**Compact wheeled mobile robot chassis for indoor use**

**Who needs it**
- Our customers build delivery, inspection and lab robots. They want a finished base to which they bolt their own machine.
- Their robots work in narrow aisles, lifts and rooms with door sills.

**Goals**
- Drive forwards, sideways and diagonally without turning the payload, and spin on the spot within an 800 mm circle.
- Find its way by an all-round scan with the payload aboard, plus a forward view of low obstacles.

**Targets**
- Payload 80 kg; speed 1.5 m/s.
- With full payload: 8° slopes and 10 mm steps. All wheels stay on the ground on uneven floors.
- 6.5 h on one charge, from a 24 V supply.
- At most 620 x 550 x 320 mm over everything; deck no higher than 280 mm.
- Ground clearance at least 35 mm, wheels apart.
- At most 60 kg, so that two people can lift it.
- IP22, -10 to 40 °C.

**Must fit**
- Payload: four M6 screws on a 160 mm square, 24 V at 5 A and CAN through an M12 T-coded socket, Ethernet through an M12 D-coded one.
- Charger: three-pin XLR plug, 7 A, reachable from either side.

**Use and service**
- Latching emergency stop to ISO 13850, worked by a flat palm.
- Battery changed without tools and with the payload in place.

**Volume and cost**
- 400 a year for about ten years.
- Build cost aim: 7,000 dollars, with tooling spread over the production life.

**Design reasoning**

**What the brief means in forces**

1. **Weight.** I plan for 52.5 kg plus 80 kg, so 1,300 N, or 325 N a wheel.
2. **Slope.** 1,300 N x sin 8° is 181 N; rolling adds about 26 N. Over four wheels of 62.5 mm radius that is 3.2 N m each.
3. **Step.** To lift 325 N over 10 mm takes 11 N m about the step's edge. The wheel's own torque T helps, and so does the push of the other axle: T + T x 52.5/62.5 = 11, so T = 6 N m for a moment.
4. **Sill at full speed.** I take 2 kN up and 1.1 kN back at one wheel, an estimate still to be tested.

**Moving sideways over a sill**

5. **Four wheels, each driven and steered.** Mecanum wheels also move sideways, but then their small rollers meet the sill. A 25 mm roller needs a push of about five times its load to climb 10 mm. Here a full 125 mm tyre always faces the way of travel.
6. **Wheel size.** The steering sits on top of the wheel, so a larger wheel lifts everything. A 160 mm wheel would put the deck at 285 mm; with 125 mm it lies at 250.
7. **Motor in the hub.** A geared motor about 100 mm long behind the wheel would reach 139 mm from the steering axis. With the wheel turned 90°, the length limit leaves 115 mm outward, and a 156 mm wide battery amidships leaves 117 mm inward. A direct-drive outer-rotor motor fits inside the rim and gives 5 N m rated and 10 peak, against 3.2 and 6. Its 1,375°/s is 1.5 m/s.
8. **Hub bearings.** A 6004 and a 6002 lie on either side of the tyre's middle. The sill puts about 1.2 kN on the inner one, against a static rating near 5 kN. The inner aluminium cover grips the 42 mm ring by 0.034 mm and outgrows it by about 0.0005 mm a degree, so the grip lasts to about 88 °C.

**Steering under a low deck**

9. **Servo beside the wheel.** A 104 mm servo above the wheel's carrier, whose top is at 142 mm, would end at 246 mm, and at 278 with 32 mm of steering bearings. Under a 6 mm deck at the 280 mm limit there are only 274. So the servo hangs 90 mm inboard, its near face 69 mm from the steering axis; the tyre sweeps 65.
10. **Three gears.** A plain 3:1 pair at 90 mm centres needs a 135 mm gear. An idler bridges the distance with 17, 26 and 51 teeth of module 1.5, in a housing 92 mm wide.
11. **Torque.** The tyre stands centrally under the axis, so turning it at rest takes about 0.8 x 325 N x 8 mm = 2.1 N m. The servo's 2.7 N m x 3, less losses, gives 7 N m. Steering runs to ±120°; a pin meets its stop about 6° later.
12. **Hollow shaft.** Two 32005 taper bearings hold it. The wheel's cable passes its 12 mm bore and has a third of a metre of free length, so full lock twists it 360° a metre.

**Four wheels on an uneven floor**

13. **Swinging rear axle.** A rigid frame would lift a wheel; a spring at each corner adds parts and lets the deck sink under load. One rear beam on a 16 mm pin swings ±3°, which takes 340 x tan 3° = 18 mm between the rear wheels. Polyurethane pads then meet the deck. The front beam is fixed.
14. **Beam.** 12 mm S355, 60 mm wide at the waist. The sill gives 2,000 N x 130 mm / 1,440 mm³ = 181 MPa; with twist I estimate 260, against 355.

**Frame, skin and cost**

15. **Frame.** Two folded 3 mm steel bulkheads stand between a 3 mm aluminium belly plate and a 6 mm deck, thick enough to thread M6 for the payload. Laser-cut sheet needs no tooling at 400 a year, which serves the cost aim. So does using one steering module at all corners and the same bulkhead and door parts at both ends and sides.
16. **Skin.** ABS mouldings bring screw bosses and openings with them. I estimate the tools at 458,000 dollars, about 115 a robot over 4,000. The end shells' legs have only 1.1° of draft, so their faces must be moulded smooth. At 3° they could take a texture, but the corners would close in by 3.4 mm on the turning tyres.

**Energy, stop and senses**

17. **Battery.** 24 V x 30 Ah = 720 Wh. At an estimated average of 110 W that is 6.5 h. The payload's 5 A would add 120 W and leave 3.1 h.
18. **Current.** Motors and servos draw 42 A rated and 92 A peak. The pack gives 60 A lasting and 120 A for 10 s, through a 100 A fuse and a 120 A contactor.
19. **Stop.** One contact opens the contactor, the other the drivers' enable line. Pressed, the head still stands 8 mm outside the cover.
20. **Sensors.** A single lidar amid the deck would be blinded by the payload. Two on diagonal corners look past it on opposite sides; a depth camera in the nose sees low things ahead.

**How the pieces are made**

- Belly plate, bulkheads, end plates, door frames, brackets, tray: laser-cut, folded where needed, with clinch nuts for their M4 and M5 threads.
- Deck, beams and upright cheeks: laser-cut, then drilled and tapped; the edges that hold threads are also milled.
- Housings, carriers and pivot block: milled 6061. Shafts, axles and pin: turned C45. Gears: hobbed C45.
- Rims: turned steel, with the tyre moulded on. Hub covers: turned aluminium.
- Skin, pods and lenses: injection moulded. Socket well: sintered PA12 in one piece, so that no seam leaks.
- Bought: motors, servos, drivers, bearings, battery, computer, sensors, switchgear, connectors, hinges.

**Cables**

- Motor, servo and encoder leads pass split grommets in the bulkheads, which open to take cables with their plugs on.
- Lidar and antenna leads part at couplings behind the doors, so the deck lifts off free.

**Assembly and service**

1. Build hub motors and steering modules; screw two modules under each beam.
2. Screw bulkheads and cheeks to the belly plate, and the tray's ledges to the bulkheads; fit swing pin, front axle and socket well.
3. Slide in the loaded tray, then the battery; hang the rear axle and lay the harness.
4. Slide on nose and tail; fit deck and doors.
5. To change the battery, unhook the contact strip (not in the model yet), open the left door, pull the plugs, undo two thumb screws, take off the clamp and slide the pack out.

**Check against the brief**

- Sideways, diagonal, spin: met; the body turns within 690 mm, 740 with contact strips, of the 800 allowed.
- All-round scan and forward view: to be tested with a payload. Things lower than about 270 mm are seen only ahead. Moving any other way it could hit a foot or a crawling child, so contact strips round the skirts and across the open wheel arches must stop it, at a lower speed that is still to be worked out. The camera has no safety rating, so a rated sensor must guard the way ahead, or 1.5 m/s must drop there too. The strip across each door must unhook by hand, since an open door already lies on the floor.
- 80 kg, 1.5 m/s forwards, 8°, 10 mm: met by calculation; the sill at full speed is to be tested, and how high the payload's centre may lie before the base tips must be worked out. Any other way than forwards 1.5 m/s is missed, for the contact strips' sake; forwards it may be used only with a rated sensor ahead.
- Wheels on the ground: met up to 18 mm of difference.
- 6.5 h: missed even by the base alone once it has its brakes, since 720 Wh / 6.5 h leaves under 1 W beside the 110 W to hold them open; the pack must grow by what they draw. The 110 W itself is still to be tested. Missed by far if the payload draws 5 A throughout: that takes over 1,500 Wh, more than twice the pack, so I ask the buyer what draw to count. 24 V: met.
- Size: met without the contact strips, 564 x 500 x 287 mm with the stop button, against 620 x 550 x 320; they may stand out 25 mm a side. Deck: met, 250 mm of 280. Clearance: met, 39 mm against 35.
- Mass: 52.5 kg planned without brakes, contact strips and the larger pack; whether these stay within the 7.5 kg left is still to be checked. At 7 kg for 720 Wh, a 1,500 Wh pack alone adds 7.6 kg and misses it; the base would have to shed weight.
- IP22: missed against solids, since a 12.5 mm ball gets from the wheel arches through the bulkheads' 40 x 78 mm windows; these and the gaps beside them must be screened. Dripping water and temperature: to be tested. LiFePO4 cells mustn't be charged below 0 °C, so the pack needs a heater. At 40 °C the hubs may warm by 48 K before the bearing grip is gone.
- Payload and charger connections: met, with four M6 threads on a 160 mm square, a 12 A M12 T socket, an M12 D socket and a 16 A XLR socket in each door.
- Palm-operated stop: met for the palm, missed in height: it sits at 146 mm, and ISO 13850 asks for 0.6 to 1.7 m. A second button must go on the payload, with a connection for it in the base. The standard is also missed as long as the base creeps down a ramp with the stop pressed; once the wheels have brakes, conformity is still to be tested.
- Battery change: met without the contact strips; with them it is still to be tried.
- Cost: not costed as a whole; pieces and assembly must be priced against the 7,000 dollars. Untooled sheet metal, repeated parts and long-lived moulds serve it.

**Weak spots**

- There is no mechanical brake. With the stop pressed or the power off, shorted windings only slow the wheels: above roughly 1.1° the base creeps, at an estimated 0.1 to 0.2 m/s on 5° with full load. On a ramp it could run someone down, so each wheel needs a spring-applied brake that shuts when the stop is pressed or power goes. At the 60 kg limit, 140 kg x 9.81 m/s² x sin 8° x 62.5 mm / 4 = 3.0 N m only balances the slope, so it must give twice that, 6 N m; room for it in the hub is still to be found. The model below still has the 720 Wh pack; it has neither these brakes nor the contact strips, and can't be released without them. It also lacks the rated sensor ahead, the connection for a second stop button, the screens at the bulkheads and the pack's heater.
- The front bulkhead sees an estimated 190 MPa when reversing over a sill, against 235. Its fatigue and the beams' under repeated blows must still be worked out.
- The door latch is shaped to this door and must be made to order.
- The life of the twisting wheel cable is to be tested.

design.py (build123d, millimetres) builds the pieces and their assembly, and ends with product, the parts list, where each made piece names the folder of its shop programs. Its other words: bodies: what moves as one, the first standing still; joins: how the copies of a body hold; joints: a tree, each at 0 in the pose drawn; stops: copies that meet at the end of a range; couples: gears, screws, belts and cables; rolls: how it runs on the floor; springs: their two ends; cables: drawn only; order: each copy with the way it comes from, and how far; show: about six seconds of the product at work; along: threaded on before the wire is fixed; carries: the load of its use; yearly: how many are made in a year; spec: the ratings, loads, sizes and flows of such a product; drives: what moves each axis; tools: tool points with their payload. Part 1 of 4:

FILE: design.py
"""Four-wheel-steered indoor mobile base with hub motors, a swinging rear axle and two lidars. The nose points to -x."""
import functools
import math

from build123d import *


# ---- Body
HALF_L, HALF_W, CORNER_R = 276, 250, 64
WALL, LEG_DRAFT, DRAFT = 2.8, 1.1, 1.5  # moulded covers
INSIDE_R, ROOT_R = WALL / 2, 0.4  # where two moulded walls meet, and at the root of a pod's boss
SEAM_X, SEAM_GAP = 109, 1.2
RIM_Z, CREASE_Z, TOP_LEAN = 246.5, 202, 16
WAIST_Z, CHIN_Z = 181, 146  # lower edge of the white covers along the sides, and round the nose
SWOOP_X, SWOOP_R = (130, 174), 22  # the S between the two
EDGE_BEVEL = 2.2
SKIRT_STEP, SKIRT_LAP = 3.5, 5
GATE_PAD_W, GATE_PAD_T = 8, 1.2  # behind the middle of a cover's lower edge
VESTIGE_ROOM = 0.7  # kept free round a gate, whose vestige stands 0.5 proud at most
KNEE_Z, HEM_Z, HEM_LEAN = 100, 46, 17
ARCH_X, ARCH_Y, ARCH_Z, ARCH_R = (143, 158), 131, 87, 6  # ARCH_X: at the hem and at the top
LIGHT_Z, LIGHT_H, LIGHT_LEG = 164, 12, {"front": 22, "rear": 13}  # LIGHT_LEG: how far a light runs on past the corner's arc
LIGHT_FLANGE, LIGHT_POST_Y, LIGHT_BOARD_R = 3, 20, 48
CAMERA_Z, CAMERA_W, CAMERA_H = 177, 62, 22
PANEL_Z, PANEL_W, PANEL_H = 146, 140, 46  # recess for the rear buttons
FLAP_Z, FLAP_W, FLAP_H, FLAP_T = 143, 76, 36, 2.5
PORT_W, PORT_H = 56, 26  # opening behind the flap
ANCHORS, ANCHOR_D = ((33.5, -11), (33.5, 11)), 4  # barbed pegs at the end on which the flap bends open
LATCH_X, LATCH_W, LATCH_Z = -59, 20, 230
DECK_Z, DECK_T, DECK_INSET, SEAL_LEG = 250, 6, 20.5, 2
DECK_UNDER = DECK_Z - DECK_T
WELL_X, WELL_W, WELL_SPANS = -150, 34, ((-66, 4), (18, 64))
WELL_WALL, WELL_PLAY = 1.6, 0.9  # the black collars that line the two openings
POD_X, POD_Y, POD_H, POD_LEAN, POD_WALL = 203, 177, 21, 10.5, 2.5
POD_SIDE, POD_NOSE_R, POD_WING_R, POD_BACK_R, POD_BACK = 43.5, 40, 26, 65, 54
POD_BOSSES = ((-10, 37), (-10, -37), (-35, 0))
POD_GATE_W, POD_GATE_L = 4, 1.5  # under the back of a pod's rim
POD_RELIEF_X, POD_RELIEF_W = POD_GATE_L / 2 - POD_BACK, 2.5  # the pocket in the deck under that gate
LIDAR_D, LIDAR_TOP = 50, 287
LIDAR_SCREWS, POD_LEAD, POD_LEAD_HOLE = ((20, 0), (-10, 17), (-10, -17)), (-18, 0), 12
BOSS_D, BOSS_PILOT = 8, 3.3  # for 4.2 thread-forming screws
COVER_BOSSES = ((-140, 194), (140, 194), (-70, 222), (70, 222))  # y, z
SKIRT_BOSSES = ((-104, 134), (104, 134), (-86, 80), (86, 80))  # y, z
DOOR_COVER_BOSSES = ((-88, 218), (88, 218), (0, 214))  # x, z
DOOR_SKIRT_BOSSES = ((-88, 165), (88, 165), (-88, 80), (88, 80))  # x, z

# ---- Wheel: z runs outward along the axle from the steering axis
AXLE_X, AXLE_Y = 195, 170
TYRE_R, TYRE_W, TYRE_EDGE = 62.5, 46, 7
RIM_R, RIM_BORE_R, RIM_SCREW_R = 52, 44, 48
RIM_HALF = TYRE_W / 2
FLANGE_Z, STEP_Z, BOSS_Z = 26, 38, 43  # the three levels of the outer hub cover
STEP_R, BOSS_R, PLUG_R = 40, 19.5, 10
GROOVE_W, GROOVE_DEEP, SPOKES = 1.5, 0.6, 6
STATOR_R, STACK, SLOTS, POLES = 40.5, 26, 18, 20
INNER_BEARING_Z, OUTER_BEARING_Z = -30, 24
AXLE_BACK, AXLE_FLANGE_R, AXLE_END, AXLE_BOLT, AXLE_PORT_Z = -41, 21, 32, 11.5, -12
MAGNET_Z = 34
SLIP, GRIP, K5 = 0.05, 0.01, 0.005  # on the radius: play of a register; grip of an outer ring or m6 pin, and of an inner ring
HUB_GRIP = {6002: 0.014, 6004: 0.017}
HUB_CLIP_R, HUB_CLIP_LAND = 22.25, 4  # DIN 472, 42 bore; length of bore beyond the bearing
WHEEL_PLUG_R, WHEEL_SOCKET_L, STATOR_WAY = 5.5, 10, 16.5
WAVE_H, WAVE_T, SHIM_T = 0.75, 0.25, 1  # wave washer and its backing ring
AXLE_GROOVE_D, AXLE_GROOVE_W = 19, 1.3  # DIN 471, 20 shaft

# ---- Steering module: the origin is on the floor under the steering axis, +y points inboard
LEG_IN, LEG_OUT, LEG_FOOT_R, CARRIER_W, CARRIER_NOSE = 39, 55, 23.5, 54, 27
CARRIER_UNDER, CARRIER_TOP, SEAT_DEEP = 128, 142, 2
DUCT_W, DUCT_Y, DUCT_Z, DUCT_RAMP = 8, 43, 130, 5  # cable groove, its two floors and the ramp between them
SHAFT_FLANGE_R, SHAFT_BOLT, SHAFT_TOP, SHAFT_BORE_R = 24, 13.5, 202, 6
SHAFT_MOUTH_R, SHAFT_THREAD, SHAFT_RELIEF = 4, 20, (18.4, 2)  # M20 x 1 for a KM4 nut; the relief's diameter and width
BEARING_W, BEARING_SEAT_R = 15, 23.5 - GRIP  # two 32005 taper roller bearings, back to back
CLIP_TOP, CLIP_T, CLIP_SLOT, CLIP_R = 164, 1.75, 1.85, 24.75  # DIN 472, 47 bore, between their outer rings
BOSS_UNDER, HOUSING_UNDER, FLOOR_Z, BEAM_UNDER, BEAM_T, BEAM_WAIST = 148, 167, 178, 196, 12, 30
BEAM_TOP = BEAM_UNDER + BEAM_T
HOUSING_R, HOUSING_BOSS_R, HOUSING_WAIST, HOUSING_TAIL, TAIL_HALF, TAIL_R = 46, 30, 45, 120, 28, 8
MODULE, GEAR_TEETH, IDLER_TEETH, PINION_TEETH, BACKLASH = 1.5, 51, 26, 17, 0.08
GEAR_Z, GEAR_W = 180, 12
IDLER_Y = MODULE * (GEAR_TEETH + IDLER_TEETH) / 2
MOTOR_Y = IDLER_Y + MODULE * (IDLER_TEETH + PINION_TEETH) / 2
CHAMBERS = ((0, 42), (IDLER_Y, 23.5), (MOTOR_Y, 23))  # y, radius
MOTOR_BOLT_R, MOTOR_PILOT_R, MOTOR_SINK = 17.5, 12.5, 4.5  # 42 mm planetary gearbox face
HOUSING_SCREWS = ((-36, 38), (36, 38), (-20, 112), (20, 112))
HOUSING_DOWELS = ((-31, 70), (31, 70))
STEER_RANGE, STOP_ANGLE, STOP_R, STOP_W, STOP_DEEP = 120, 125, 31, 6, 5
KEY_W, KEY_L, KEY_SEAT, GEAR_BORE_R = 6, 12, 7.5, 11  # DIN 6885 for a 22 shaft
ENCODER_PITCH, ENCODER_LIFT = 24, 6

# ---- Frame
BELLY_Z, PLATE_T, THIN_T = 43, 3, 2
BELLY_TOP = BELLY_Z + PLATE_T
EDGE_BREAK = 0.4  # on cut edges that a hand meets
BELLY_HALF_W, TONGUE_X, TONGUE_Y = 196, 251, 100
BULKHEAD_X, BULKHEAD_HALF, FLANGE_W = 125, 222, 28
FRAME_SCREW_X, FRAME_SCREW_Y, DECK_SCREW_Y = 108, (-170, 0, 170), (-100, 0, 100)
PAYLOAD_HOLES = [(x, y) for x in (-80, 80) for y in (-80, 80)]
GROMMETS, GROMMET_HOLE = ((-175, 214), (-100, 214), (0, 202), (100, 214), (175, 214)), 30  # y, z
MOTOR_CABLE = 6.5
GROMMET_WAYS = {"top": (0, 6, MOTOR_CABLE), "inboard": (-5.5, -3, 4), "outboard": (5.5, -3, 4)}  # across, up, diameter
CLINCH_HOLE = {4: 5.4, 5: 6.4}
CLEAT_L, CLEAT_W, CLEAT_FOOT, CLEAT_HOLE, BULKHEAD_EAR = 30, 14, 25, 16, 236
CLEAT_Y = HALF_W - WALL - (BULKHEAD_X + CLEAT_L - SEAM_X) * math.tan(math.radians(LEG_DRAFT)) - 0.1
CLEATS = {"cover": (CLEAT_Y, 194), "skirt": (CLEAT_Y - SKIRT_STEP, 122)}  # y, z
CHEEK_T, CHEEK_EDGE, CHEEK_RIM, CHEEK_SCREW_Z, HORN_SCREW_Z = 10, 8, 17, 51, 224  # CHEEK_EDGE: beyond a screw; CHEEK_RIM: from a seat to a window
EDGE_THREAD, EDGE_DRILLED, SEAT_STOCK = 11, 14, 0.5  # threads in the edges of plates, and what is milled off those edges
LUG_Y, LUG_W, LUG_PITCH, LUG_REACH = (GROMMETS[-2][0] + GROMMETS[-1][0]) / 2, 35, 22, AXLE_X - BULKHEAD_X
BEAM_WINDOW = (42, 46)
BEAM_SCREW_Y = 31
BEAM_SCREWS = [(x, y) for x in (-18, 18) for y in (-BEAM_SCREW_Y, BEAM_SCREW_Y)]
PIVOT_Z, SWING = 120, 3
BLOCK_L, BLOCK_HALF, BLOCK_R = 56, 40, 20
BUFFER_Y, BUFFER_D, BUFFER_H, PILLAR_H, BUFFER_STUD = 85, 25, 6, 25, 7  # a thin hard pad on a steel pillar
POST_X, POST_HALF, POST_SCREWS, POST_EAR_PITCH = 227.5, 30, ((212, -18), (212, 18)), 20
END_X, WING_HALF, WING_Z = 249, 152, (110, 164, 236)
END_FOOT, END_FOOT_L, END_SCREWS = (40, 100), 22, ((235, -70), (235, 70))
BUTTON_Y, BUTTON_Z, CAMERA_SCREW_Y = 45, PANEL_Z, 22
PEDESTAL_R, PEDESTAL_H, PEDESTAL_BORE_R, PEDESTAL_SCREW_R = 22, 12, 15, 18.5  # the stop button latches 8 clear of the cover
INLET_HOLE, INLET_SCREWS, INLET_LIFT = 24, ((-9.5, 12), (9.5, -12)), 12  # XLR socket, D size
DOOR_Y, DOOR_HALF, DOOR_TOP, DOOR_OPEN = 220, 96, 236, 84
HINGE_X, HINGE_Y, HINGE_Z, HINGE_L, HINGE_PITCH, HINGE_HOLE, LEAF_T = 60, 199, 41.5, 36, 18, 9, 1.5
LATCH_BOLT_Y, LATCH_TRAVEL, LATCH_SCREWS = 224.5, 4.2, ((-6, 218), (6, 218))
BATTERY, RAIL_X, RAIL_T = (156, 350, 104), 34, 5
BATTERY_Z = BELLY_TOP + RAIL_T  # on its rails the pack slides out over the hinges' nuts
GUIDE_SCREWS, CLAMP_SCREWS = ((89, -120), (89, 120)), ((-20, 190), (20, 190))
GUIDE_X, CLAMP_Y, PAD_Y = BATTERY[0] / 2 + 1, BATTERY[1] / 2 + 2, (-140, 140)
GUIDE_HALF, GUIDE_H, GUIDE_FOOT, FLARE, FLARE_L = 172, 20, 280, 30, 22
TRAY_Z, TRAY_HALF_W, TRAY_EAR, TRAY_PLAY = 162, 205, 212, 1
TRAY_TOP = TRAY_Z + PLATE_T
LEDGE, LEDGE_HALF = 12, 210  # square bars that the tray slides in on
LEDGE_SCREWS = [(y, TRAY_Z - LEDGE / 2) for y in (-140, 140)]  # y, z
TRAY_SCREWS = [(BULKHEAD_X - PLATE_T - LEDGE / 2, y) for y in (-203, 203)]  # beyond the ends of the bulkhead's top flange
TRIM_X = 60
WELL_Z, WELL_FLOOR, WELL_SCREWS, SOCKET_Y = 235, 3, ((-66, 229), (66, 229)), [(y0 + y1) / 2 for y0, y1 in WELL_SPANS]
GASKET_T, DRAIN, DRAIN_D = 3.3, (-139, -56), 8  # the gasket as squeezed, from 5
RESISTOR_Z, RESISTOR = 77, (98, 48, 24)
RESISTOR_SCREWS = [(y, RESISTOR_Z + dz) for y in (-29, 29) for dz in (-18.5, 18.5)]  # y, z

# ---- Electronics on the tray: centre, then length, width, height and number of plugs
DRIVER_AT, DRIVER = (55, 168), (90, 66, 26, 6)
UNITS = {"Computer": ((53, 62), (94, 100, 34, 6)), "Contactor": ((72, -102), (52, 46, 40, 3)), "Main fuse": ((72, -56), (50, 20, 20, 2)),
         "Converter": ((-58, 108), (64, 36, 20, 3)), "Network switch": ((-58, 66), (70, 36, 20, 5)), "Inertial unit": ((32, -22), (24, 24, 12, 2)),
         "Receiver": ((84, -22), (32, 22, 12, 2))}
EAR = 5  # a unit's two screws stand this far off its ends
CONTROL_AT, CONTROL_BOARD = (-56, 2), (100, 70)
POWER_AT, POWER_BOARD, POWER_PROP = (-37, -84), (140, 88), (0, -18)  # a fifth standoff between the two bolted terminals
BOARD_T, BOARD_EDGE, STANDOFF_H = 1.6, 5, 10
BOARD_Z = TRAY_Z + STANDOFF_H
ENCODER_BOARD, LIGHT_BOARD = (32, 20), (62, 18)

UP = (Align.CENTER, Align.CENTER, Align.MIN)


def tan(degrees):
    return math.tan(math.radians(degrees))


def polar(radius, degrees):
    return radius * math.cos(math.radians(degrees)), radius * math.sin(math.radians(degrees))


def square(half_x, half_y=None):
    return [(i * half_x, j * (half_y or half_x)) for i in (-1, 1) for j in (-1, 1)]


def outline(points):
    """A face through corners (u, v) or (u, v, radius)."""
    with BuildSketch() as sketch:
        with BuildLine():
            Polyline(*[p[:2] for p in points], close=True)
        make_face()
        for u, v, radius in (p for p in points if len(p) == 3):
            fillet(sketch.vertices().sort_by_distance((u, v, 0))[0], radius)
    return sketch.sketch


def both_sides(points):
    """The corners of an outline that is symmetric about u = 0, from those of its right half."""
    return [*points, *[(-p[0], *p[1:]) for p in reversed(points)]]


def prism(points, plane, length):
    with BuildPart() as body:
        with BuildSketch(plane):
            add(outline(points))
        extrude(amount=length, dir=plane.z_dir)
    return body.part


def turned(profile):
    """A solid of revolution about z from corners (r, z)."""
    with BuildPart() as body:
        with BuildSketch(Plane.XZ):
            add(outline(profile))
        revolve(axis=Axis.Z)
    return body.part


def ring(bore_r, outer_r, z0, z1):
    return turned([(bore_r, z0), (outer_r, z0), (outer_r, z1), (bore_r, z1)])


def block(x0, x1, y0, y1, z0, z1):
    return Solid.make_box(x1 - x0, y1 - y0, z1 - z0, Plane((x0, y0, z0)))


def drafted(plane, width, height, radius, length, draft=DRAFT):
    """A rounded rectangle on the plane that grows by the draft along its normal."""
    with BuildPart() as body:
        for at in (0, length):
            with BuildSketch(plane.offset(at)):
                RectangleRounded(width + 2 * at * tan(draft), height + 2 * at * tan(draft), radius + at * tan(draft))
        loft(ruled=True)
    return body.part


# ================================================================ Skin
# Nose and tail pieces are drawn at the +x end and leave their moulds along x; door pieces at the -y side, along y.
def cover_rows(depth):
    """Inset and height along the white covers, at a depth under the skin."""
    return [(depth, CHIN_Z - 40), (depth, CREASE_Z - depth / 6), (depth + 2 * TOP_LEAN, 2 * RIM_Z - CREASE_Z - depth / 6)]


def skirt_rows(depth):
    return [(depth + 2 * HEM_LEAN, 2 * HEM_Z - KNEE_Z + depth / 6), (depth, KNEE_Z + depth / 6), (depth, WAIST_Z + 50)]


def end_body(rows, step=0):
    """The solid inside one end of the skin; its sides close in toward the end by the draft."""
    with BuildPart() as body:
        for inset, z in rows:
            back, end = SEAM_X - 40, HALF_L - step - inset
            wide, narrow = (HALF_W - step - inset - (x - SEAM_X) * tan(LEG_DRAFT) for x in (back, end))
            with BuildSketch(Plane.XY.offset(z)):
                add(outline([(back, -wide), (end, -narrow, CORNER_R - inset), (end, narrow, CORNER_R - inset), (back, wide)]))
        loft(ruled=True)
    return body.part


def side_body(rows, step=0):
    """The solid inside the skin along a door."""
    skin = [(inset + step - HALF_W, z) for inset, z in rows]
    return prism([*skin, (-150, rows[-1][1]), (-150, rows[0][1])], Plane.YZ.offset(-150), 300)


def corner_centre(step):
    x = HALF_L - step - CORNER_R
    return x, HALF_W - step - CORNER_R - (x - SEAM_X) * tan(LEG_DRAFT)


def end_plane(x, y, z):
    return Plane((x, y, z), x_dir=(0, 1, 0), z_dir=(1, 0, 0))


def door_plane(x, y, z):
    return Plane((x, -y, z), x_dir=(1, 0, 0), z_dir=(0, -1, 0))


@functools.cache
def light_slots(end):
    (x, y), leg = corner_centre(SKIRT_STEP * (end == "rear")), LIGHT_LEG[end]
    return [drafted(end_plane(x - leg, side * (y - leg + 50), LIGHT_Z), 98, LIGHT_H - 0.8, 3, 95, 0.6) for side in (-1, 1)]


def camera_opening():
    return drafted(end_plane(HALF_L - WALL - 1, 0, CAMERA_Z), CAMERA_W, CAMERA_H, CAMERA_H / 2 - 1, 6)


def panel_opening(more=0):
    return drafted(end_plane(END_X + 0.5, 0, PANEL_Z), PANEL_W + 2 * more, PANEL_H + 2 * more, 10 + more, 30, 3)


def flap_recess(more=0):
    return drafted(door_plane(0, HALF_W - SKIRT_STEP - FLAP_T - more, FLAP_Z), FLAP_W + 2 * more, FLAP_H + 2 * more, 3 + more, 8)


def port_opening():
    return drafted(door_plane(0, HALF_W - SKIRT_STEP - 2 * FLAP_T, FLAP_Z), PORT_W, PORT_H, 6, 4, 0)


def anchor_holes():
    return [Solid.make_cylinder(ANCHOR_D / 2, 4, door_plane(x, HALF_W - SKIRT_STEP - 2 * FLAP_T, FLAP_Z + z)) for x, z in ANCHORS]


def screw_bosses(planes, room):
    """Cored bosses with four gussets, from the planes that they are screwed to out to the wall round the room."""
    bosses = []
    for plane in planes:
        reach = max((point - plane.origin).dot(plane.z_dir) for point, _ in room.find_intersection_points(Axis(plane.origin, plane.z_dir)))
        with BuildPart() as boss:
            with Locations(plane):
                Cone(BOSS_D / 2, BOSS_D / 2 + (reach + 5) * tan(LEG_DRAFT), reach + 5, align=UP)
            for turn in (0, 90):
                with BuildSketch(plane.offset(3)):
                    Rectangle(BOSS_D - 1, 1.2, rotation=turn)
                with BuildSketch(plane.offset(reach + 4)):
                    Rectangle(2 * BOSS_D, 1.8, rotation=turn)
                loft(ruled=True)
            add(room, mode=Mode.INTERSECT)
            with Locations(plane):
                Cone(BOSS_PILOT / 2, BOSS_PILOT / 2 - reach * tan(0.55), reach - 1, align=UP, mode=Mode.SUBTRACT)
        bosses.append(boss.part)
    return bosses


def collar_root(shell, axis, at):
    """The edges round the largest thing that stands on the wall which crosses the axis there."""
    walls = shell.faces().filter_by_position(axis, at - 0.1, at + 0.1)
    return max((wire for wall in walls for wire in wall.inner_wires()), key=lambda wire: wire.length).edges()


def gate_pad(nose):
    """A wedge that widens the land behind a cover's bevel, so that the gate can face the floor."""
    x, z = HALF_L - WALL, CHIN_Z if nose else WAIST_Z
    return prism([(x - GATE_PAD_T, z), (x, z), (x, z + SKIRT_LAP)], Plane.XZ.offset(-GATE_PAD_W / 2), GATE_PAD_W)


def end_cover(nose):
    start, end = SEAM_X + SEAM_GAP / 2, HALF_L + 5
    lower = [(SWOOP_X[0], WAIST_Z, SWOOP_R), (SWOOP_X[1], CHIN_Z, SWOOP_R), (end, CHIN_Z)] if nose else [(end, WAIST_Z)]
    with BuildPart() as cover:
        add(end_body(cover_rows(0)))
        add(prism([(start, WAIST_Z), *lower, (end, RIM_Z), (start, RIM_Z)], Plane.XZ.offset(-300), 600), mode=Mode.INTERSECT)
        chamfer([e for e in cover.edges() if e.center().Z < WAIST_Z + 0.1 and (abs(e.center().Y) > 1 or e.center().X > HALF_L - 1)], EDGE_BEVEL)
        add(end_body(cover_rows(WALL)), mode=Mode.SUBTRACT)
        add(screw_bosses([end_plane(END_X, y, z) for y, z in COVER_BOSSES], end_body(cover_rows(WALL - 1))))
        add(gate_pad(nose))
        if nose:
            add([*light_slots("front"), camera_opening()], mode=Mode.SUBTRACT)
    return cover.part


def make_front_cover():
    return end_cover(nose=True)


def make_rear_cover():
    return end_cover(nose=False)


def wheel_arch():
    end, rise = HALF_L + 10, (HALF_L + 10 - ARCH_X[1]) * tan(0.6)
    with BuildPart() as arch:
        add(prism([(2 * ARCH_X[0] - ARCH_X[1], 2 * HEM_Z - ARCH_Z), (end, 2 * HEM_Z - ARCH_Z), (end, ARCH_Z + rise), (ARCH_X[1], ARCH_Z)],
                  Plane.XZ.offset(-300), 300))
        add(prism([(SEAM_X, ARCH_Y + rise), (end, ARCH_Y - 0.6), (end, 280), (SEAM_X, 280)], Plane.XY, KNEE_Z), mode=Mode.INTERSECT)
        top = arch.faces().sort_by(Axis.Z)[-1].edges()
        fillet([top.sort_by(Axis.X)[0], top.sort_by(Axis.Y)[0]], ARCH_R)
    return arch.part


def end_skirt(nose):
    start, end, top = SEAM_X + SEAM_GAP / 2, HALF_L + 5, WAIST_Z + SKIRT_LAP
    upper = [(end, CHIN_Z + SKIRT_LAP), (SWOOP_X[1] + 2, CHIN_Z + SKIRT_LAP, SWOOP_R), (SWOOP_X[0] + 2, top, SWOOP_R)] if nose else [(end, top)]
    room, arch = end_body(skirt_rows(WALL - 1), SKIRT_STEP), wheel_arch()
    with BuildPart() as skirt:
        add(end_body(skirt_rows(0), SKIRT_STEP))
        add(prism([(start, HEM_Z), (end, HEM_Z), *upper, (start, top)], Plane.XZ.offset(-300), 600), mode=Mode.INTERSECT)
        add(end_body(skirt_rows(WALL), SKIRT_STEP), mode=Mode.SUBTRACT)
        add([arch, arch.mirror(Plane.XZ)], mode=Mode.SUBTRACT)
        pad = gate_pad(nose).bounding_box()
        with Locations(pad.center()):  # a shallow recess in the lap clears the cover's gate
            Box(*[size + 2 * VESTIGE_ROOM for size in pad.size], mode=Mode.SUBTRACT)
        add(screw_bosses([end_plane(END_X, y, z) for y, z in SKIRT_BOSSES], room))
        if not nose:
            add(panel_opening(WALL - 0.5) & room)
            fillet(collar_root(skirt.part, Axis.X, HALF_L - SKIRT_STEP - WALL), INSIDE_R)
            add([*light_slots("rear"), panel_opening()], mode=Mode.SUBTRACT)
    return skirt.part


def make_front_skirt():
    return end_skirt(nose=True)


def make_rear_skirt():
    return end_skirt(nose=False)


def latch_notch(less=0):
    return drafted(door_plane(LATCH_X, DOOR_Y, LATCH_Z + 15), LATCH_W - 2 * less, 30 - 2 * less, 3 - less, 30, 0.6)


def make_door_cover():
    half = SEAM_X - SEAM_GAP / 2
    with BuildPart() as cover:
        add(side_body(cover_rows(0)))
        add(block(-half, half, -300, 0, WAIST_Z, RIM_Z), mode=Mode.INTERSECT)
        chamfer(cover.edges().filter_by(Axis.X).group_by(Axis.Z)[0].sort_by(Axis.Y)[0], EDGE_BEVEL)
        add([side_body(cover_rows(WALL)), latch_notch()], mode=Mode.SUBTRACT)
        add(screw_bosses([door_plane(x, DOOR_Y, z) for x, z in DOOR_COVER_BOSSES], side_body(cover_rows(WALL - 1))))
    return cover.part


def make_door_skirt():
    half, room = SEAM_X - SEAM_GAP / 2, side_body(skirt_rows(WALL - 1), SKIRT_STEP)
    with BuildPart() as skirt:
        add(side_body(skirt_rows(0), SKIRT_STEP))
        add(block(-half, half, -300, 0, HEM_Z, WAIST_Z + SKIRT_LAP), mode=Mode.INTERSECT)
        add(side_body(skirt_rows(WALL), SKIRT_STEP), mode=Mode.SUBTRACT)
        add(screw_bosses([door_plane(x, DOOR_Y, z) for x, z in DOOR_SKIRT_BOSSES], room))
        add(flap_recess(FLAP_T) & room)
        fillet(collar_root(skirt.part, Axis.Y, SKIRT_STEP + WALL - HALF_W), INSIDE_R)
        add([flap_recess(), port_opening(), *anchor_holes()], mode=Mode.SUBTRACT)
    return skirt.part


def make_port_flap():
    """Rubber lid of the charging port; the bead on its collar snaps 0.6 behind the wall, and two barbed pegs keep it on the door."""
    with BuildPart() as flap:
        with BuildSketch():
            with Locations((0.6, 0)):  # a gap for a fingernail at one end
                RectangleRounded(FLAP_W - 1.6, FLAP_H - 1.6, 2.5)
        extrude(amount=FLAP_T)
        for z, more, length in ((0, 0, FLAP_T), (-FLAP_T, 0.6, 2)):
            with BuildSketch(Plane.XY.offset(z)):
                RectangleRounded(PORT_W + 2 * more, PORT_H + 2 * more, 6 + more)
                RectangleRounded(PORT_W - 4, PORT_H - 4, 4, mode=Mode.SUBTRACT)
            extrude(amount=-length)
        chamfer(flap.faces().sort_by(Axis.Z)[0].outer_wire().edges(), 1)
        r = ANCHOR_D / 2
        peg = turned([(0, 0), (r, 0), (r, -FLAP_T), (r + 1, -FLAP_T), (r + 1, -FLAP_T - 0.6), (r - 0.6, -FLAP_T - 3), (0, -FLAP_T - 3)])
        with Locations(*ANCHORS):
            add(peg)
    return flap.part


def corner_body(depth, z0, z1):
    """What lies inside a corner's skin, about the centre of its arc, with +x along the diagonal."""
    tip = (CORNER_R - depth) * math.sqrt(2)
    return prism([(0, -tip), (tip, 0, CORNER_R - depth), (0, tip)], Plane.XY.offset(z0), z1 - z0)


def diffuser(end):
    """Opal lens that fills a light slot from inside, with a flange to bond and two posts for its board."""
    half = math.floor((CORNER_R - WALL + LIGHT_LEG[end]) / math.sqrt(2))
    with BuildPart() as lens:
        add(corner_body(0, -20, 20) & drafted(end_plane(CORNER_R + 1, 0, 0), 2 * half - 2, LIGHT_H - 1.8, 3, -45, -0.6))
        add(corner_body(WALL + 0.15, -20, 20) & drafted(end_plane(CORNER_R + 1, 0, 0), 2 * (half + LIGHT_FLANGE), LIGHT_H + 2 * LIGHT_FLANGE, 2,
                                                        -45, 0))
        add(corner_body(WALL + 1.4, -20, 20), mode=Mode.SUBTRACT)
        for side in (-1, 1):
            post = end_plane(LIGHT_BOARD_R, side * LIGHT_POST_Y, 0)
            add(Solid.make_cone(2.4, 2.6, 14, post) & corner_body(WALL, -20, 20))
            add(Solid.make_cone(0.98, 0.9, 7.5, post), mode=Mode.SUBTRACT)
    return lens.part


def make_front_diffuser():
    return diffuser("front")


def make_rear_diffuser():
    return diffuser("rear")


def pod_body(depth, z0, z1):
    """A pod's shield shape, with +x toward the deck's corner and the lidar's axis at the origin."""
    with BuildPart() as body:
        for z in (z0, z1):
            inset = depth + z * POD_LEAN / POD_H
            tip = (POD_SIDE - inset) * math.sqrt(2)
            with BuildSketch(Plane.XY.offset(z)) as plan:
                add(outline([(tip, 0, POD_NOSE_R - inset), (tip - 150, 150), (tip - 150, -150)]))
                with Locations((POD_BACK_R - POD_BACK, 0)):
                    Circle(POD_BACK_R - inset, mode=Mode.INTERSECT)
                across = plan.vertices().sort_by(Axis.Y)
                fillet([across[0], across[-1]], POD_WING_R - inset)
        loft(ruled=True)
    return body.part


def make_blank_pod():
    ceiling = POD_H - POD_WALL
    with BuildPart() as pod:
        add(pod_body(0, 0, POD_H))
        fillet(pod.edges().group_by(Axis.Z)[-1], 1.2)
        add(pod_body(1.1 * POD_WALL, -1, ceiling), mode=Mode.SUBTRACT)
        fillet(pod.faces().sort_by_distance((0, 0, ceiling))[0].edges(), INSIDE_R)
        with Locations(*POD_BOSSES):
            Cone(BOSS_D / 2, BOSS_D / 2 + 0.25, POD_H - 2, align=UP)
            Cone(BOSS_PILOT / 2, BOSS_PILOT / 2 - 0.2, POD_H - 2, align=UP, mode=Mode.SUBTRACT)
        fillet(pod.faces().sort_by_distance((0, 0, ceiling))[0].inner_wires().edges(), ROOT_R)
    return pod.part


def make_lidar_pod():
    with BuildPart() as pod:
        add(make_blank_pod())
        Hole(LIDAR_D / 2 + 0.6)
    return pod.part


CORNERS = {"front left": (-1, -1), "front right": (-1, 1), "rear left": (1, -1), "rear right": (1, 1)}
PODS = {name: Location((i * POD_X, j * POD_Y, DECK_Z), math.degrees(math.atan2(j, i))) for name, (i, j) in CORNERS.items()}
LIDAR_PODS, BLANK_PODS = [PODS["front right"], PODS["rear left"]], [PODS["front left"], PODS["rear right"]]
KEEPER_D, KEEPER_DEEP = 6.5, 3.4
KEEPERS = [(-side * LATCH_X, side * (LATCH_BOLT_Y + 2 - KEEPER_D / 2)) for side in (-1, 1)]  # blind holes; the latch bolts bear on their outer walls
DECK_SCREWS = [*[(i * FRAME_SCREW_X, y) for i in (-1, 1) for y in DECK_SCREW_Y], *[(i * x, y) for i in (-1, 1) for x, y in END_SCREWS], *POST_SCREWS]


def spots(places, points):
    """Where points drawn in a local plan lie in the plan of the whole."""
    return [tuple((place * Pos(*p)).position)[:2] for place in places for p in points]


def deck_plan(inset):
    """The plan of the skin, set in all round."""
    x, y = HALF_L - inset, HALF_W - inset
    corner = y - (x - SEAM_X) * tan(LEG_DRAFT)
    return outline(both_sides([(SEAM_X, -y), (x, -corner, CORNER_R - inset), (x, corner, CORNER_R - inset), (SEAM_X, y)]))


def well_plan(spans, more=0):
    """The plan of the deck's openings, grown all round."""
    with BuildSketch() as plan:
        for y0, y1 in spans:
            with Locations((WELL_X, (y0 + y1) / 2)):
                RectangleRounded(WELL_W + 2 * more, y1 - y0 + 2 * more, 2 + more)
    return plan.sketch


def cut_edges(face):
    """The outline and the windows of a plate's face, without its round holes."""
    return [wire for wire in face.wires() if wire.edges().filter_by(GeomType.LINE)]


def with_broken_edges(blank):
    with BuildPart() as plate:
        add(blank)
        faces = plate.faces().sort_by(Axis.Z)
        chamfer([edge for face in (faces[0], faces[-1]) for wire in cut_edges(face) for edge in wire.edges()], EDGE_BREAK)
    return plate.part


def deck_blank():
    with BuildPart() as deck:
        with BuildSketch(Plane.XY.offset(DECK_UNDER)):
            add(deck_plan(DECK_INSET))
            add(well_plan(WELL_SPANS, WELL_WALL + WELL_PLAY), mode=Mode.SUBTRACT)
        extrude(amount=DECK_T)
        with Locations((0, 0, DECK_Z)):
            with Locations(*DECK_SCREWS):
                CounterSinkHole(2.75, 5.6, counter_sink_angle=90)  # ISO 10642 M5
            for points, d in ((PAYLOAD_HOLES, 6), (spots(PODS.values(), POD_BOSSES), 4.8), (spots(LIDAR_PODS, LIDAR_SCREWS), 3.4),
                              (spots(PODS.values(), [POD_LEAD]), POD_LEAD_HOLE)):
                with Locations(*points):  # M6 for the payload; pod screws, lidar screws and leads
                    Hole(d / 2)
        for x, y in KEEPERS:
            add(Pos(x, y, DECK_UNDER) * turned([(0, 0), (KEEPER_D / 2, 0), (KEEPER_D / 2, KEEPER_DEEP), (0, KEEPER_DEEP + 0.3 * KEEPER_D)]),
                mode=Mode.SUBTRACT)
    return deck.part


def make_deck():
    with BuildPart() as deck:
        add(with_broken_edges(deck_blank()))
        with BuildSketch(*PODS.values()):  # room for the vestiges of the pods' gates
            with Locations((POD_RELIEF_X, 0)):
                SlotCenterToCenter(POD_GATE_W, POD_RELIEF_W, rotation=90)
        extrude(amount=-VESTIGE_ROOM, mode=Mode.SUBTRACT)
    return deck.part


def make_deck_seal():
    """Self-adhesive rubber profile round the deck's edge; the covers' rims squeeze its head by 0.5 and its leg by 0.4."""
    with BuildPart() as seal:
        for inset, height in ((TOP_LEAN, DECK_Z - RIM_Z + 0.5), (DECK_INSET - SEAL_LEG, DECK_T)):
            with BuildSketch(Plane.XY.offset(DECK_Z)):
                add(deck_plan(inset))
                add(deck_plan(DECK_INSET), mode=Mode.SUBTRACT)
            extrude(amount=height, dir=(0, 0, -1))
    return seal.part


# ================================================================ Hub motor
RIM_SCREWS = [polar(RIM_SCREW_R, 30 + k * 360 / SPOKES) for k in range(SPOKES)]
RIM_THREAD, RIM_DRILLED = 6.5, 9
JIG_THREAD, JIG_DRILLED = 7.5, 9  # blind threads in the beams and the stop button's pedestal


def blind_thread(d, core, thread, drilled, tip=0.18):
    """A tapped blind hole down from z = 0, with its drill point: 0.18 of the core for the mill's drills, 0.3 for the jig's."""
    return turned([(0, 0), (d / 2, 0), (d / 2, -thread), (core / 2, -thread), (core / 2, -drilled), (0, -drilled - tip * core)])


def make_tyre():
    return turned([(RIM_R, -RIM_HALF), (TYRE_R, -RIM_HALF, TYRE_EDGE), (TYRE_R, RIM_HALF, TYRE_EDGE), (RIM_R, RIM_HALF)])


def rim_blank():
    """Steel rotor ring; the magnets stand against the step in its bore."""
    r, h, step = RIM_BORE_R, RIM_HALF, STACK / 2 + 1
    return turned([(r + 0.4, -h), (RIM_R, -h), (RIM_R, h), (r - 0.6, h), (r - 1, h - 0.4), (r - 1, step), (r, step), (r, 0.4 - h)])


def make_rim():
    with BuildPart() as rim:
        add(rim_blank())
        for face in (Pos(0, 0, RIM_HALF), Rot(180, 0, 0) * Pos(0, 0, RIM_HALF)):
            add([face * Pos(*p) * blind_thread(3, 2.5, RIM_THREAD, RIM_DRILLED) for p in RIM_SCREWS], mode=Mode.SUBTRACT)
    return rim.part


def outer_hub_cover_blank():
    spigot, floor, seat = RIM_BORE_R - 1 - SLIP, RIM_HALF - 2, OUTER_BEARING_Z + 9  # a 6002 bearing
    return turned([(16.5, floor), (spigot - 0.4, floor), (spigot, floor + 0.4), (spigot, RIM_HALF), (RIM_R, RIM_HALF), (RIM_R, FLANGE_Z - 0.6),
                   (RIM_R - 0.6, FLANGE_Z),
                   (STEP_R + 3, FLANGE_Z, 1), (STEP_R, STEP_Z, 1.5), (BOSS_R + 2, STEP_Z, 1), (BOSS_R, BOSS_Z, 1), (PLUG_R + 0.5, BOSS_Z),
                   (PLUG_R, BOSS_Z - 0.5),
                   (PLUG_R, seat + 3), (14, seat + 3), (14, seat), (16 - HUB_GRIP[6002], seat), (16 - HUB_GRIP[6002], floor + 0.5)])


GROOVE_FROM, GROOVE_TO = BOSS_R + 4, STEP_R + 2


def make_outer_hub_cover():
    with BuildPart() as cover:
        add(outer_hub_cover_blank())
        with BuildSketch(Plane.XY.offset(STEP_Z - GROOVE_DEEP)):
            with PolarLocations((GROOVE_FROM + GROOVE_TO) / 2, SPOKES):
                SlotCenterToCenter(GROOVE_TO - GROOVE_FROM, GROOVE_W)
        extrude(amount=1, mode=Mode.SUBTRACT)
        with Locations(*RIM_SCREWS):
            Hole(1.7)
    return cover.part


def inner_hub_cover_blank():
    spigot, seat, bore = RIM_BORE_R - SLIP, INNER_BEARING_Z, 21 - HUB_GRIP[6004]  # a 6004 bearing
    mouth = AXLE_GROOVE_Z + HUB_CLIP_LAND
    return turned([(18.5, seat - 2), (25, seat - 2), (31, -FLANGE_Z), (RIM_R - 0.6, -FLANGE_Z), (RIM_R, 0.6 - FLANGE_Z), (RIM_R, -RIM_HALF),
                   (spigot, -RIM_HALF), (spigot, 1.6 - RIM_HALF), (spigot - 0.4, 2 - RIM_HALF), (25, 2 - RIM_HALF), (25, mouth), (21.5, mouth),
                   (bore, mouth - 0.5), (bore, seat), (18.5, seat)])


def make_inner_hub_cover():
    with BuildPart() as cover:
        add(inner_hub_cover_blank())
        add(ring(20, HUB_CLIP_R, AXLE_GROOVE_Z, AXLE_GROOVE_Z + CLIP_SLOT), mode=Mode.SUBTRACT)  # its circlip takes inward thrust
        with Locations(*RIM_SCREWS):
            Hole(1.7)
    return cover.part


def make_magnet_plug():
    """Closes the hub's centre and carries the encoder magnet; bonded in from inside."""
    r, collar, face = PLUG_R - SLIP, OUTER_BEARING_Z + 12, BOSS_Z - 2.5
    return turned([(0, MAGNET_Z + 2.5), (3 + SLIP, MAGNET_Z + 2.5), (3 + SLIP, MAGNET_Z), (r + 1.5, MAGNET_Z), (r + 1.5, collar), (r, collar),
                   (r, face - 0.5), (r - 0.5, face), (0, face)])


SHIM_Z, AXLE_GROOVE_Z = OUTER_BEARING_Z - WAVE_H - SHIM_T, INNER_BEARING_Z + 12


def wheel_axle_blank():
    """Flange, 6004 seat, knurled stator seat and sliding 6002 seat; the motor's socket sits in one end of the bore, the encoder in the other."""
    r, back, inner, outer = AXLE_FLANGE_R - SLIP, AXLE_BACK, INNER_BEARING_Z, SHIM_Z
    pocket = WHEEL_PLUG_R + SLIP
    return turned([(pocket + 0.5, back), (r - 0.5, back), (r, back + 0.5), (r, back + 7), (12.5, back + 7, 1), (12.5, inner), (10 + K5, inner),
                   (10 + K5, -7.5), (9.5, -7), (9.015, -7), (9.015, STACK / 2),
                   (8.75, STACK / 2 + 1), (8.75, outer), (7.48, outer), (7.48, AXLE_END - 0.5), (7, AXLE_END), (5, AXLE_END), (5, AXLE_END - 8),
                   (4, AXLE_END - 8), (4, back + WHEEL_SOCKET_L), (pocket, back + WHEEL_SOCKET_L), (pocket, back + 0.5)])


def make_wheel_axle():
    with BuildPart() as axle:
        add(wheel_axle_blank())
        add(ring(AXLE_GROOVE_D / 2, 11, AXLE_GROOVE_Z, AXLE_GROOVE_Z + AXLE_GROOVE_W), mode=Mode.SUBTRACT)  # its circlip keeps the wheel on
        with Locations(*[(x, y, AXLE_BACK) for x, y in square(AXLE_BOLT)]):
            Cylinder(2.5, 7, align=UP, mode=Mode.SUBTRACT)  # M5
        with Locations(Plane.YZ.shift_origin((0, 0, AXLE_PORT_Z))):
            Cylinder(3, 12, align=UP, mode=Mode.SUBTRACT)  # the leads come out here
    return axle.part


def make_stator():
    with BuildPart() as stator:
        with BuildSketch():
            Circle(STATOR_R)
            Circle(STATOR_R - 2, mode=Mode.SUBTRACT)
            with PolarLocations(STATOR_R - 1, SLOTS, 180 / SLOTS):
                Rectangle(4, 2, mode=Mode.SUBTRACT)
            with PolarLocations(32, SLOTS):
                Rectangle(15, 4.5)
            Circle(26)
            Circle(20, mode=Mode.SUBTRACT)
        extrude(amount=STACK / 2, both=True)
        add(turned([(9, -7), (13, -7), (13, 2), (20.5, 2), (20.5, STACK / 2), (9, STACK / 2)]))
        with Locations((STATOR_WAY, 0)):  # the leads cross to the outer side here
            Hole(3)
    return stator.part


def make_windings():
    with BuildPart() as coil:
        with BuildSketch(Plane.YZ.offset(26.5)):
            RectangleRounded(9, STACK + 8, 4)
            Rectangle(4.5, STACK, mode=Mode.SUBTRACT)
        extrude(amount=11.3)
    with BuildPart() as windings:
        with PolarLocations(0, SLOTS):
            add(coil.part)
        add(ring(25.5, 28, STACK / 2 + 0.5, STACK / 2 + 3))  # links between the coils
    return windings.part


def make_hall_board():
    with BuildPart() as board:
        with BuildSketch(Plane.XY.offset(STACK / 2 + 4)):
            SlotArc(CenterArc((0, 0), 32.5, -35, 70), 10)
        extrude(amount=BOARD_T)
    return board.part


def make_magnet_ring():
    with BuildPart() as magnets:
        with BuildSketch():
            Circle(RIM_BORE_R - 0.03)
            Circle(STATOR_R + 0.5, mode=Mode.SUBTRACT)
            with PolarLocations(STATOR_R + 1, POLES):
                Rectangle(3.6, 1, mode=Mode.SUBTRACT)
        extrude(amount=STACK / 2 + 1, both=True)
    return magnets.part


def make_wheel_encoder():
    return turned([(0, AXLE_END - 8), (4.97, AXLE_END - 8), (4.97, AXLE_END + 1), (0, AXLE_END + 1)])


PLUG_OUTLET = (0, 14, 4 - LEG_OUT)


def plug_nose():
    """Its flat keys it to the socket."""
    return Pos(0, 0, AXLE_BACK) * (Solid.make_cylinder(4.2, WHEEL_SOCKET_L - 2) - block(-5, 5, 3.4, 5, 0, WHEEL_SOCKET_L))


def make_wheel_socket():
    with BuildPart() as shell:
        with Locations((0, 0, AXLE_BACK)):
            Cylinder(WHEEL_PLUG_R, WHEEL_SOCKET_L, align=UP)
        add(plug_nose(), mode=Mode.SUBTRACT)
    return shell.part


def make_wheel_plug():
    """Angled, so that its cable leaves up the carrier's groove."""
    with BuildPart() as plug:
        add([turned([(0, AXLE_BACK), (WHEEL_PLUG_R, AXLE_BACK), (WHEEL_PLUG_R, 0.4 - LEG_OUT), (0, 0.4 - LEG_OUT)]), plug_nose()])
        with BuildSketch(Plane.XZ):
            with Locations((0, PLUG_OUTLET[2])):
                Circle(3.5)
        extrude(amount=-PLUG_OUTLET[1])
    return plug.part


# ================================================================ Steering module
GUARD_Z, GUARD_W, GUARD_H, GUARD_SCREW_X, GUARD_TONGUE = 112, 40, 56, 12, 11
MOTOR_SCREWS = [(x, y + MOTOR_Y) for x, y in (polar(MOTOR_BOLT_R, a) for a in (45, 135, 225, 315))]
FOOT_Z = TYRE_R - LEG_FOOT_R
CARRIER_PROFILE = [(LEG_IN, FOOT_Z), (LEG_OUT, FOOT_Z), (LEG_OUT, CARRIER_TOP, 2), (-CARRIER_NOSE, CARRIER_TOP, 1), (-CARRIER_NOSE, CARRIER_UNDER, 1),
                   (LEG_IN, CARRIER_UNDER, 6)]
FOOT_PLAN = both_sides([(CARRIER_W / 2, FOOT_Z, CARRIER_W / 2 - 1), (CARRIER_W / 2, CARRIER_TOP)])
HEAD_SINK, LEAD_HOLE = 5.5, 12
HUB_Z, KEY_Z, IDLER_COLLAR = GEAR_Z - 1, GEAR_Z - 0.2, BEAM_UNDER - 0.5


def seat(radius, deep):
    """A register bore down from z = 0, with its lead-in."""
    return turned([(0, 0), (radius + 0.4, 0), (radius, -0.4), (radius, -deep), (0, -deep)])


def make_wheel_carrier():
    """An inverted L cut from an extruded profile; a groove in its back and top leads the wheel's cable to the steering shaft."""
    face, back = Pos(0, LEG_IN, TYRE_R) * Rot(90, 0, 0), Pos(0, LEG_OUT, 0) * Rot(-90, 0, 0)
    with BuildPart() as carrier:
        add(prism(CARRIER_PROFILE, Plane.YZ.offset(-CARRIER_W / 2), CARRIER_W))
        add(prism(FOOT_PLAN, Plane.XZ.offset(-LEG_OUT), 100), mode=Mode.INTERSECT)
        add([Pos(0, 0, CARRIER_TOP) * seat(SHAFT_FLANGE_R, SEAT_DEEP), face * seat(AXLE_FLANGE_R, SEAT_DEEP)], mode=Mode.SUBTRACT)
        with BuildSketch(Plane.XY.offset(DUCT_Z)):
            SlotCenterPoint((0, 50), (0, 0), DUCT_W)
        extrude(amount=20, mode=Mode.SUBTRACT)
        with BuildSketch(Plane.XZ.offset(-DUCT_Y)):
            SlotCenterPoint((0, TYRE_R + 50), (0, TYRE_R), DUCT_W)
        extrude(amount=-20, mode=Mode.SUBTRACT)
        with BuildSketch(Plane.XZ.offset(-DUCT_Y)):
            SlotCenterPoint((0, CARRIER_TOP), (0, DUCT_Z + DUCT_W / 2 - DUCT_RAMP), DUCT_W)
        extrude(amount=DUCT_RAMP * math.sqrt(2), dir=Vector(0, -1, 1).normalized(), mode=Mode.SUBTRACT)
        with BuildSketch(Plane(face)):
            Circle(LEAD_HOLE / 2)
            with Locations(*square(AXLE_BOLT)):
                Circle(2.75)
        extrude(amount=-20, mode=Mode.SUBTRACT)
        with Locations(*[Pos(x, y, CARRIER_UNDER) * Rot(180, 0, 0) for x, y in square(SHAFT_BOLT)]):
            CounterBoreHole(2.75, 5, HEAD_SINK)
        add([Pos(x, 0, GUARD_Z) * back * blind_thread(4, 3.3, 8, 11) for x in (-GUARD_SCREW_X, GUARD_SCREW_X)], mode=Mode.SUBTRACT)
    return carrier.part


def make_cable_guard():
    """Covers the groove; its tongue reaches down between the axle screws and keeps the wheel's plug in."""
    with BuildPart() as guard:
        with BuildSketch():
            RectangleRounded(GUARD_W, GUARD_H, 5)
            SlotCenterPoint((0, (GUARD_Z - TYRE_R) / 2), (0, GUARD_Z - TYRE_R), GUARD_TONGUE)
            with GridLocations(2 * GUARD_SCREW_X, 0, 2, 1):
                Circle(2.25, mode=Mode.SUBTRACT)
        extrude(amount=THIN_T)
    return guard.part


SHAFT_SHOULDER = GEAR_Z + GEAR_W - 0.5


def steering_shaft_blank(relief=True):
    """Flange, seat for two 32005 bearings, gear seat and thread; the bore passes the wheel cable's plug."""
    r, foot, gear, neck, top = SHAFT_FLANGE_R - SLIP, CARRIER_TOP - SEAT_DEEP, GEAR_BORE_R - 0.01, SHAFT_SHOULDER, SHAFT_TOP
    shoulder, crest, root, run_out = CLIP_TOP - CLIP_T - BEARING_W, SHAFT_THREAD / 2, SHAFT_RELIEF[0] / 2, neck + SHAFT_RELIEF[1]
    thread = [(root, neck), (root, run_out), (crest, run_out)] if relief else [(crest, neck)]
    return turned([(SHAFT_BORE_R, foot, SHAFT_MOUTH_R), (r - 0.5, foot), (r, foot + 0.5), (r, foot + 6), (15, foot + 6, 1), (15, shoulder),
                   (12.5 + K5, shoulder), (12.5 + K5, HUB_Z - 1), (12, HUB_Z - 0.5), (gear, HUB_Z - 0.5), (gear, neck - 0.5), (gear - 0.5, neck),
                   *thread, (crest, top - 1), (crest - 1, top), (SHAFT_BORE_R + 0.5, top), (SHAFT_BORE_R, top - 0.5)])

def make_steering_shaft():
    with BuildPart() as shaft:
        add(steering_shaft_blank())
        with BuildSketch(Plane.YZ.offset(KEY_SEAT)):
            with Locations((0, KEY_Z + (KEY_W / 2 + KEY_L) / 2)):
                SlotOverall(KEY_W / 2 + KEY_L, KEY_W, rotation=90)
        extrude(amount=KEY_W, mode=Mode.SUBTRACT)
        with Locations(*square(SHAFT_BOLT)):
            Hole(2.5, SHAFT_TOP)  # M5
    return shaft.part


def spur_teeth(teeth):
    """Involute teeth at 20 degrees, the first on +x."""
    pitch_r = MODULE * teeth / 2
    base_r, tip_r, root_r = pitch_r * math.cos(math.radians(20)), pitch_r + MODULE, pitch_r - 1.25 * MODULE

    def involute(r):
        a = math.acos(base_r / r)
        return math.degrees(math.tan(a) - a)

    half = math.degrees((math.pi * MODULE / 2 - BACKLASH) / 2 / pitch_r) + involute(pitch_r)
    start_r = max(base_r, root_r)
    flank = [(r, half - involute(r)) for r in (start_r + (tip_r - start_r) * (k / 4) ** 1.5 for k in range(5))]
    edges = []
    for a in (360 * k / teeth for k in range(teeth)):
        for side in (-1, 1):
            edges.append(Edge.make_spline([polar(r, a + side * w) for r, w in flank]))
            if root_r < base_r:
                edges.append(Edge.make_line(polar(root_r, a + side * half), polar(base_r, a + side * half)))
        edges.append(Edge.make_three_point_arc(*(polar(tip_r, a + k * flank[-1][1]) for k in (-1, 0, 1))))
        edges.append(Edge.make_three_point_arc(*(polar(root_r, a + 180 / teeth + k * (180 / teeth - flank[0][1])) for k in (-1, 0, 1))))
    return Solid.extrude(Pos(0, 0, GEAR_Z) * Face(Wire(edges)), (0, 0, GEAR_W))


def gear_blank(teeth, rim=None):
    """The turned blank of each of the three gears, out to its tips or to a smaller rim."""
    r, low, high = rim or MODULE * (teeth / 2 + 1), GEAR_Z, GEAR_Z + GEAR_W
    if teeth == GEAR_TEETH:
        bore = GEAR_BORE_R
        return turned([(bore + 0.5, HUB_Z), (16, HUB_Z), (16, low), (r, low), (r, high), (bore, high), (bore, HUB_Z + 0.5)])
    if teeth == PINION_TEETH:
        return turned([(4.3, low), (r, low), (r, high), (4, high), (4, low + 0.3)])
    foot, collar, nose = FLOOR_Z + 1, IDLER_COLLAR, IDLER_COLLAR + 4  # the idler's stub takes the magnet carrier
    return turned([(0, high - 1), (5, high - 1), (5, foot + 0.5), (5.5, foot), (8, foot), (8, low), (r, low), (r, high), (8, high), (8, collar),
                   (2.5, collar), (2.5, nose - 0.4), (2.1, nose), (0, nose)])


def make_magnet_carrier():
    """Aluminium, so that no steel shorts the field of the encoder's magnet."""
    top = BEAM_TOP + 2.5
    return turned([(2.5 + SLIP, IDLER_COLLAR), (4.5, IDLER_COLLAR), (4.5, top), (3 + SLIP, top), (3 + SLIP, BEAM_TOP), (2.5 + SLIP, BEAM_TOP)])


KEYWAYS = {GEAR_TEETH: (KEY_W, 13.8), PINION_TEETH: (3, 5.4)}  # DIN 6885: width, reach from the axis


def gear(teeth):
    with BuildPart() as wheel:
        rim = MODULE * (teeth / 2 - 2)
        add(spur_teeth(teeth))
        Hole(rim - 1, SHAFT_TOP)
        add(gear_blank(teeth, rim))
        if teeth in KEYWAYS:
            width, reach = KEYWAYS[teeth]
            add(block(0, reach, -width / 2, width / 2, FLOOR_Z, BEAM_UNDER), mode=Mode.SUBTRACT)
        if teeth == GEAR_TEETH:
            with Locations((-STOP_R, 0)):
                Hole(2.5 - GRIP, SHAFT_TOP)  # stop pin
    return wheel.part


def make_steering_gear():
    return gear(GEAR_TEETH)


def make_idler_gear():
    return gear(IDLER_TEETH)


def make_pinion():
    return gear(PINION_TEETH)


HOUSING_PLAN = both_sides([(HOUSING_R, -HOUSING_R, HOUSING_R - 1), (HOUSING_R, HOUSING_WAIST, 20), (TAIL_HALF, HOUSING_TAIL, TAIL_R)])
HOUSING_THREAD, HOUSING_DRILLED, DOWEL_DEEP = 10, 14, 10


def make_steering_housing():
    with BuildPart() as housing:
        add(prism(HOUSING_PLAN, Plane.XY.offset(HOUSING_UNDER), BEAM_UNDER - HOUSING_UNDER))
        with Locations((0, 0, BOSS_UNDER)):
            Cylinder(HOUSING_BOSS_R, HOUSING_UNDER - BOSS_UNDER, align=UP)
        with BuildSketch(Plane.XY.offset(FLOOR_Z)):  # gear chamber
            for y, radius in CHAMBERS:
                with Locations((0, y)):
                    Circle(radius)
        extrude(amount=BEAM_UNDER - FLOOR_Z, mode=Mode.SUBTRACT)
        with BuildSketch(Plane.XY.offset(FLOOR_Z)):  # the stop pin's groove
            SlotArc(CenterArc((0, 0), STOP_R, -90 - STOP_ANGLE, 2 * STOP_ANGLE), STOP_W)
        extrude(amount=-STOP_DEEP, mode=Mode.SUBTRACT)
        for y, radius in ((0, BEARING_SEAT_R), (IDLER_Y, 4 - GRIP), (MOTOR_Y, MOTOR_PILOT_R)):  # 32005 bearings, idler pin, gearbox pilot
            add(Pos(0, y, FLOOR_Z) * seat(radius, 40), mode=Mode.SUBTRACT)
        add([Pos(0, y, z) * Rot(180, 0, 0) * seat(radius, 1)
             for y, z, radius in ((0, BOSS_UNDER, BEARING_SEAT_R), (MOTOR_Y, HOUSING_UNDER, MOTOR_PILOT_R))], mode=Mode.SUBTRACT)
        add(ring(20, CLIP_R, CLIP_TOP - CLIP_SLOT, CLIP_TOP), mode=Mode.SUBTRACT)
        with Locations(*[(x, y, FLOOR_Z) for x, y in MOTOR_SCREWS]):
            CounterBoreHole(2.25, 4, MOTOR_SINK)
        add([Pos(x, y, BEAM_UNDER) * blind_thread(5, 4.2, HOUSING_THREAD, HOUSING_DRILLED) for x, y in HOUSING_SCREWS], mode=Mode.SUBTRACT)
        add([Pos(x, y, BEAM_UNDER) * blind_thread(5 - 2 * GRIP, 4.8, DOWEL_DEEP, DOWEL_DEEP + 1) for x, y in HOUSING_DOWELS], mode=Mode.SUBTRACT)
    return housing.part


MODULE_SEATS = [Location((0, -AXLE_Y, 0)), Location((0, AXLE_Y, 0), 180)]
ENCODER_POSTS = [(0, IDLER_Y + side * ENCODER_PITCH / 2) for side in (-1, 1)]


def beam_plate(reach=0):
    """Carries two steering modules and closes their gear chambers. reach: how far its two lugs stand out, if it has them."""
    end, waist = (HOUSING_R, AXLE_Y + HOUSING_R, HOUSING_R - 1), (BEAM_WAIST, AXLE_Y - HOUSING_TAIL, 20)
    outer, inner = LUG_Y + LUG_W / 2, LUG_Y - LUG_W / 2
    plain = [end, (HOUSING_R, AXLE_Y - HOUSING_WAIST, 20), waist]
    lugged = [end, (HOUSING_R, outer, 6), (reach, outer), (reach, inner), (HOUSING_R - 1, inner, 6), waist]
    right, left = ([*[(x, -y, *r) for x, y, *r in half], *half[::-1]] for half in (lugged if reach else plain, plain))
    with BuildPart() as beam:
        with BuildSketch(Plane.XY.offset(BEAM_UNDER)):
            add(outline([*right, *[(-x, *rest) for x, *rest in left[::-1]]]))
            for points, d in (([(0, 0)], 38), ([(0, IDLER_Y)], 12), (HOUSING_SCREWS, 5.5), (HOUSING_DOWELS, 5.1)):
                with Locations(*spots(MODULE_SEATS, points)):
                    Circle(d / 2, mode=Mode.SUBTRACT)
            with Locations(*BEAM_SCREWS):
                Circle(2.75, mode=Mode.SUBTRACT)
        extrude(amount=BEAM_T, dir=(0, 0, 1))
        add([Pos(x, y, BEAM_TOP) * blind_thread(3, 2.5, JIG_THREAD, JIG_DRILLED, 0.3) for x, y in spots(MODULE_SEATS, ENCODER_POSTS)],
            mode=Mode.SUBTRACT)
    return beam.part


def make_axle_beam():
    """The swinging rear beam. A sill's blow of 2 kN up and 1.1 kN back gives 260 MPa in its waist."""
    with BuildPart() as beam:
        add(beam_plate())
        add([Pos(0, y, BEAM_TOP) * blind_thread(6, 5, JIG_THREAD, JIG_DRILLED, 0.3) for y in (-BUFFER_Y, BUFFER_Y)], mode=Mode.SUBTRACT)
    return beam.part


LUG_SCREWS = [(side * LUG_Y + k * LUG_PITCH / 2, BEAM_UNDER + BEAM_T / 2) for side in (-1, 1) for k in (-1, 1)]  # y, z


def front_beam_blank(stock=0):
    with BuildPart() as beam:
        add(beam_plate(LUG_REACH + stock))
        with BuildSketch(Plane.XY.offset(BEAM_UNDER)):
            RectangleRounded(*BEAM_WINDOW, 8)
        extrude(amount=BEAM_T, mode=Mode.SUBTRACT)
    return beam.part


def make_front_axle_beam():
    """A lug beside each wheel is screwed to the bulkhead, and hands a sill's blow straight to it."""
    with BuildPart() as beam:
        add(front_beam_blank())
        add([end_plane(LUG_REACH, y, z) * blind_thread(6, 5, EDGE_THREAD, EDGE_DRILLED) for y, z in LUG_SCREWS], mode=Mode.SUBTRACT)
    return beam.part


BLOCK_PROFILE = both_sides([(BLOCK_R, PIVOT_Z - BLOCK_R, BLOCK_R - 1), (BLOCK_R, BEAM_UNDER - 45, 15), (BLOCK_HALF, BEAM_UNDER - 20, 8),
                            (BLOCK_HALF, BEAM_UNDER)])
BLOCK_WINDOW_Z, BLOCK_WINDOW_R = 168, 15
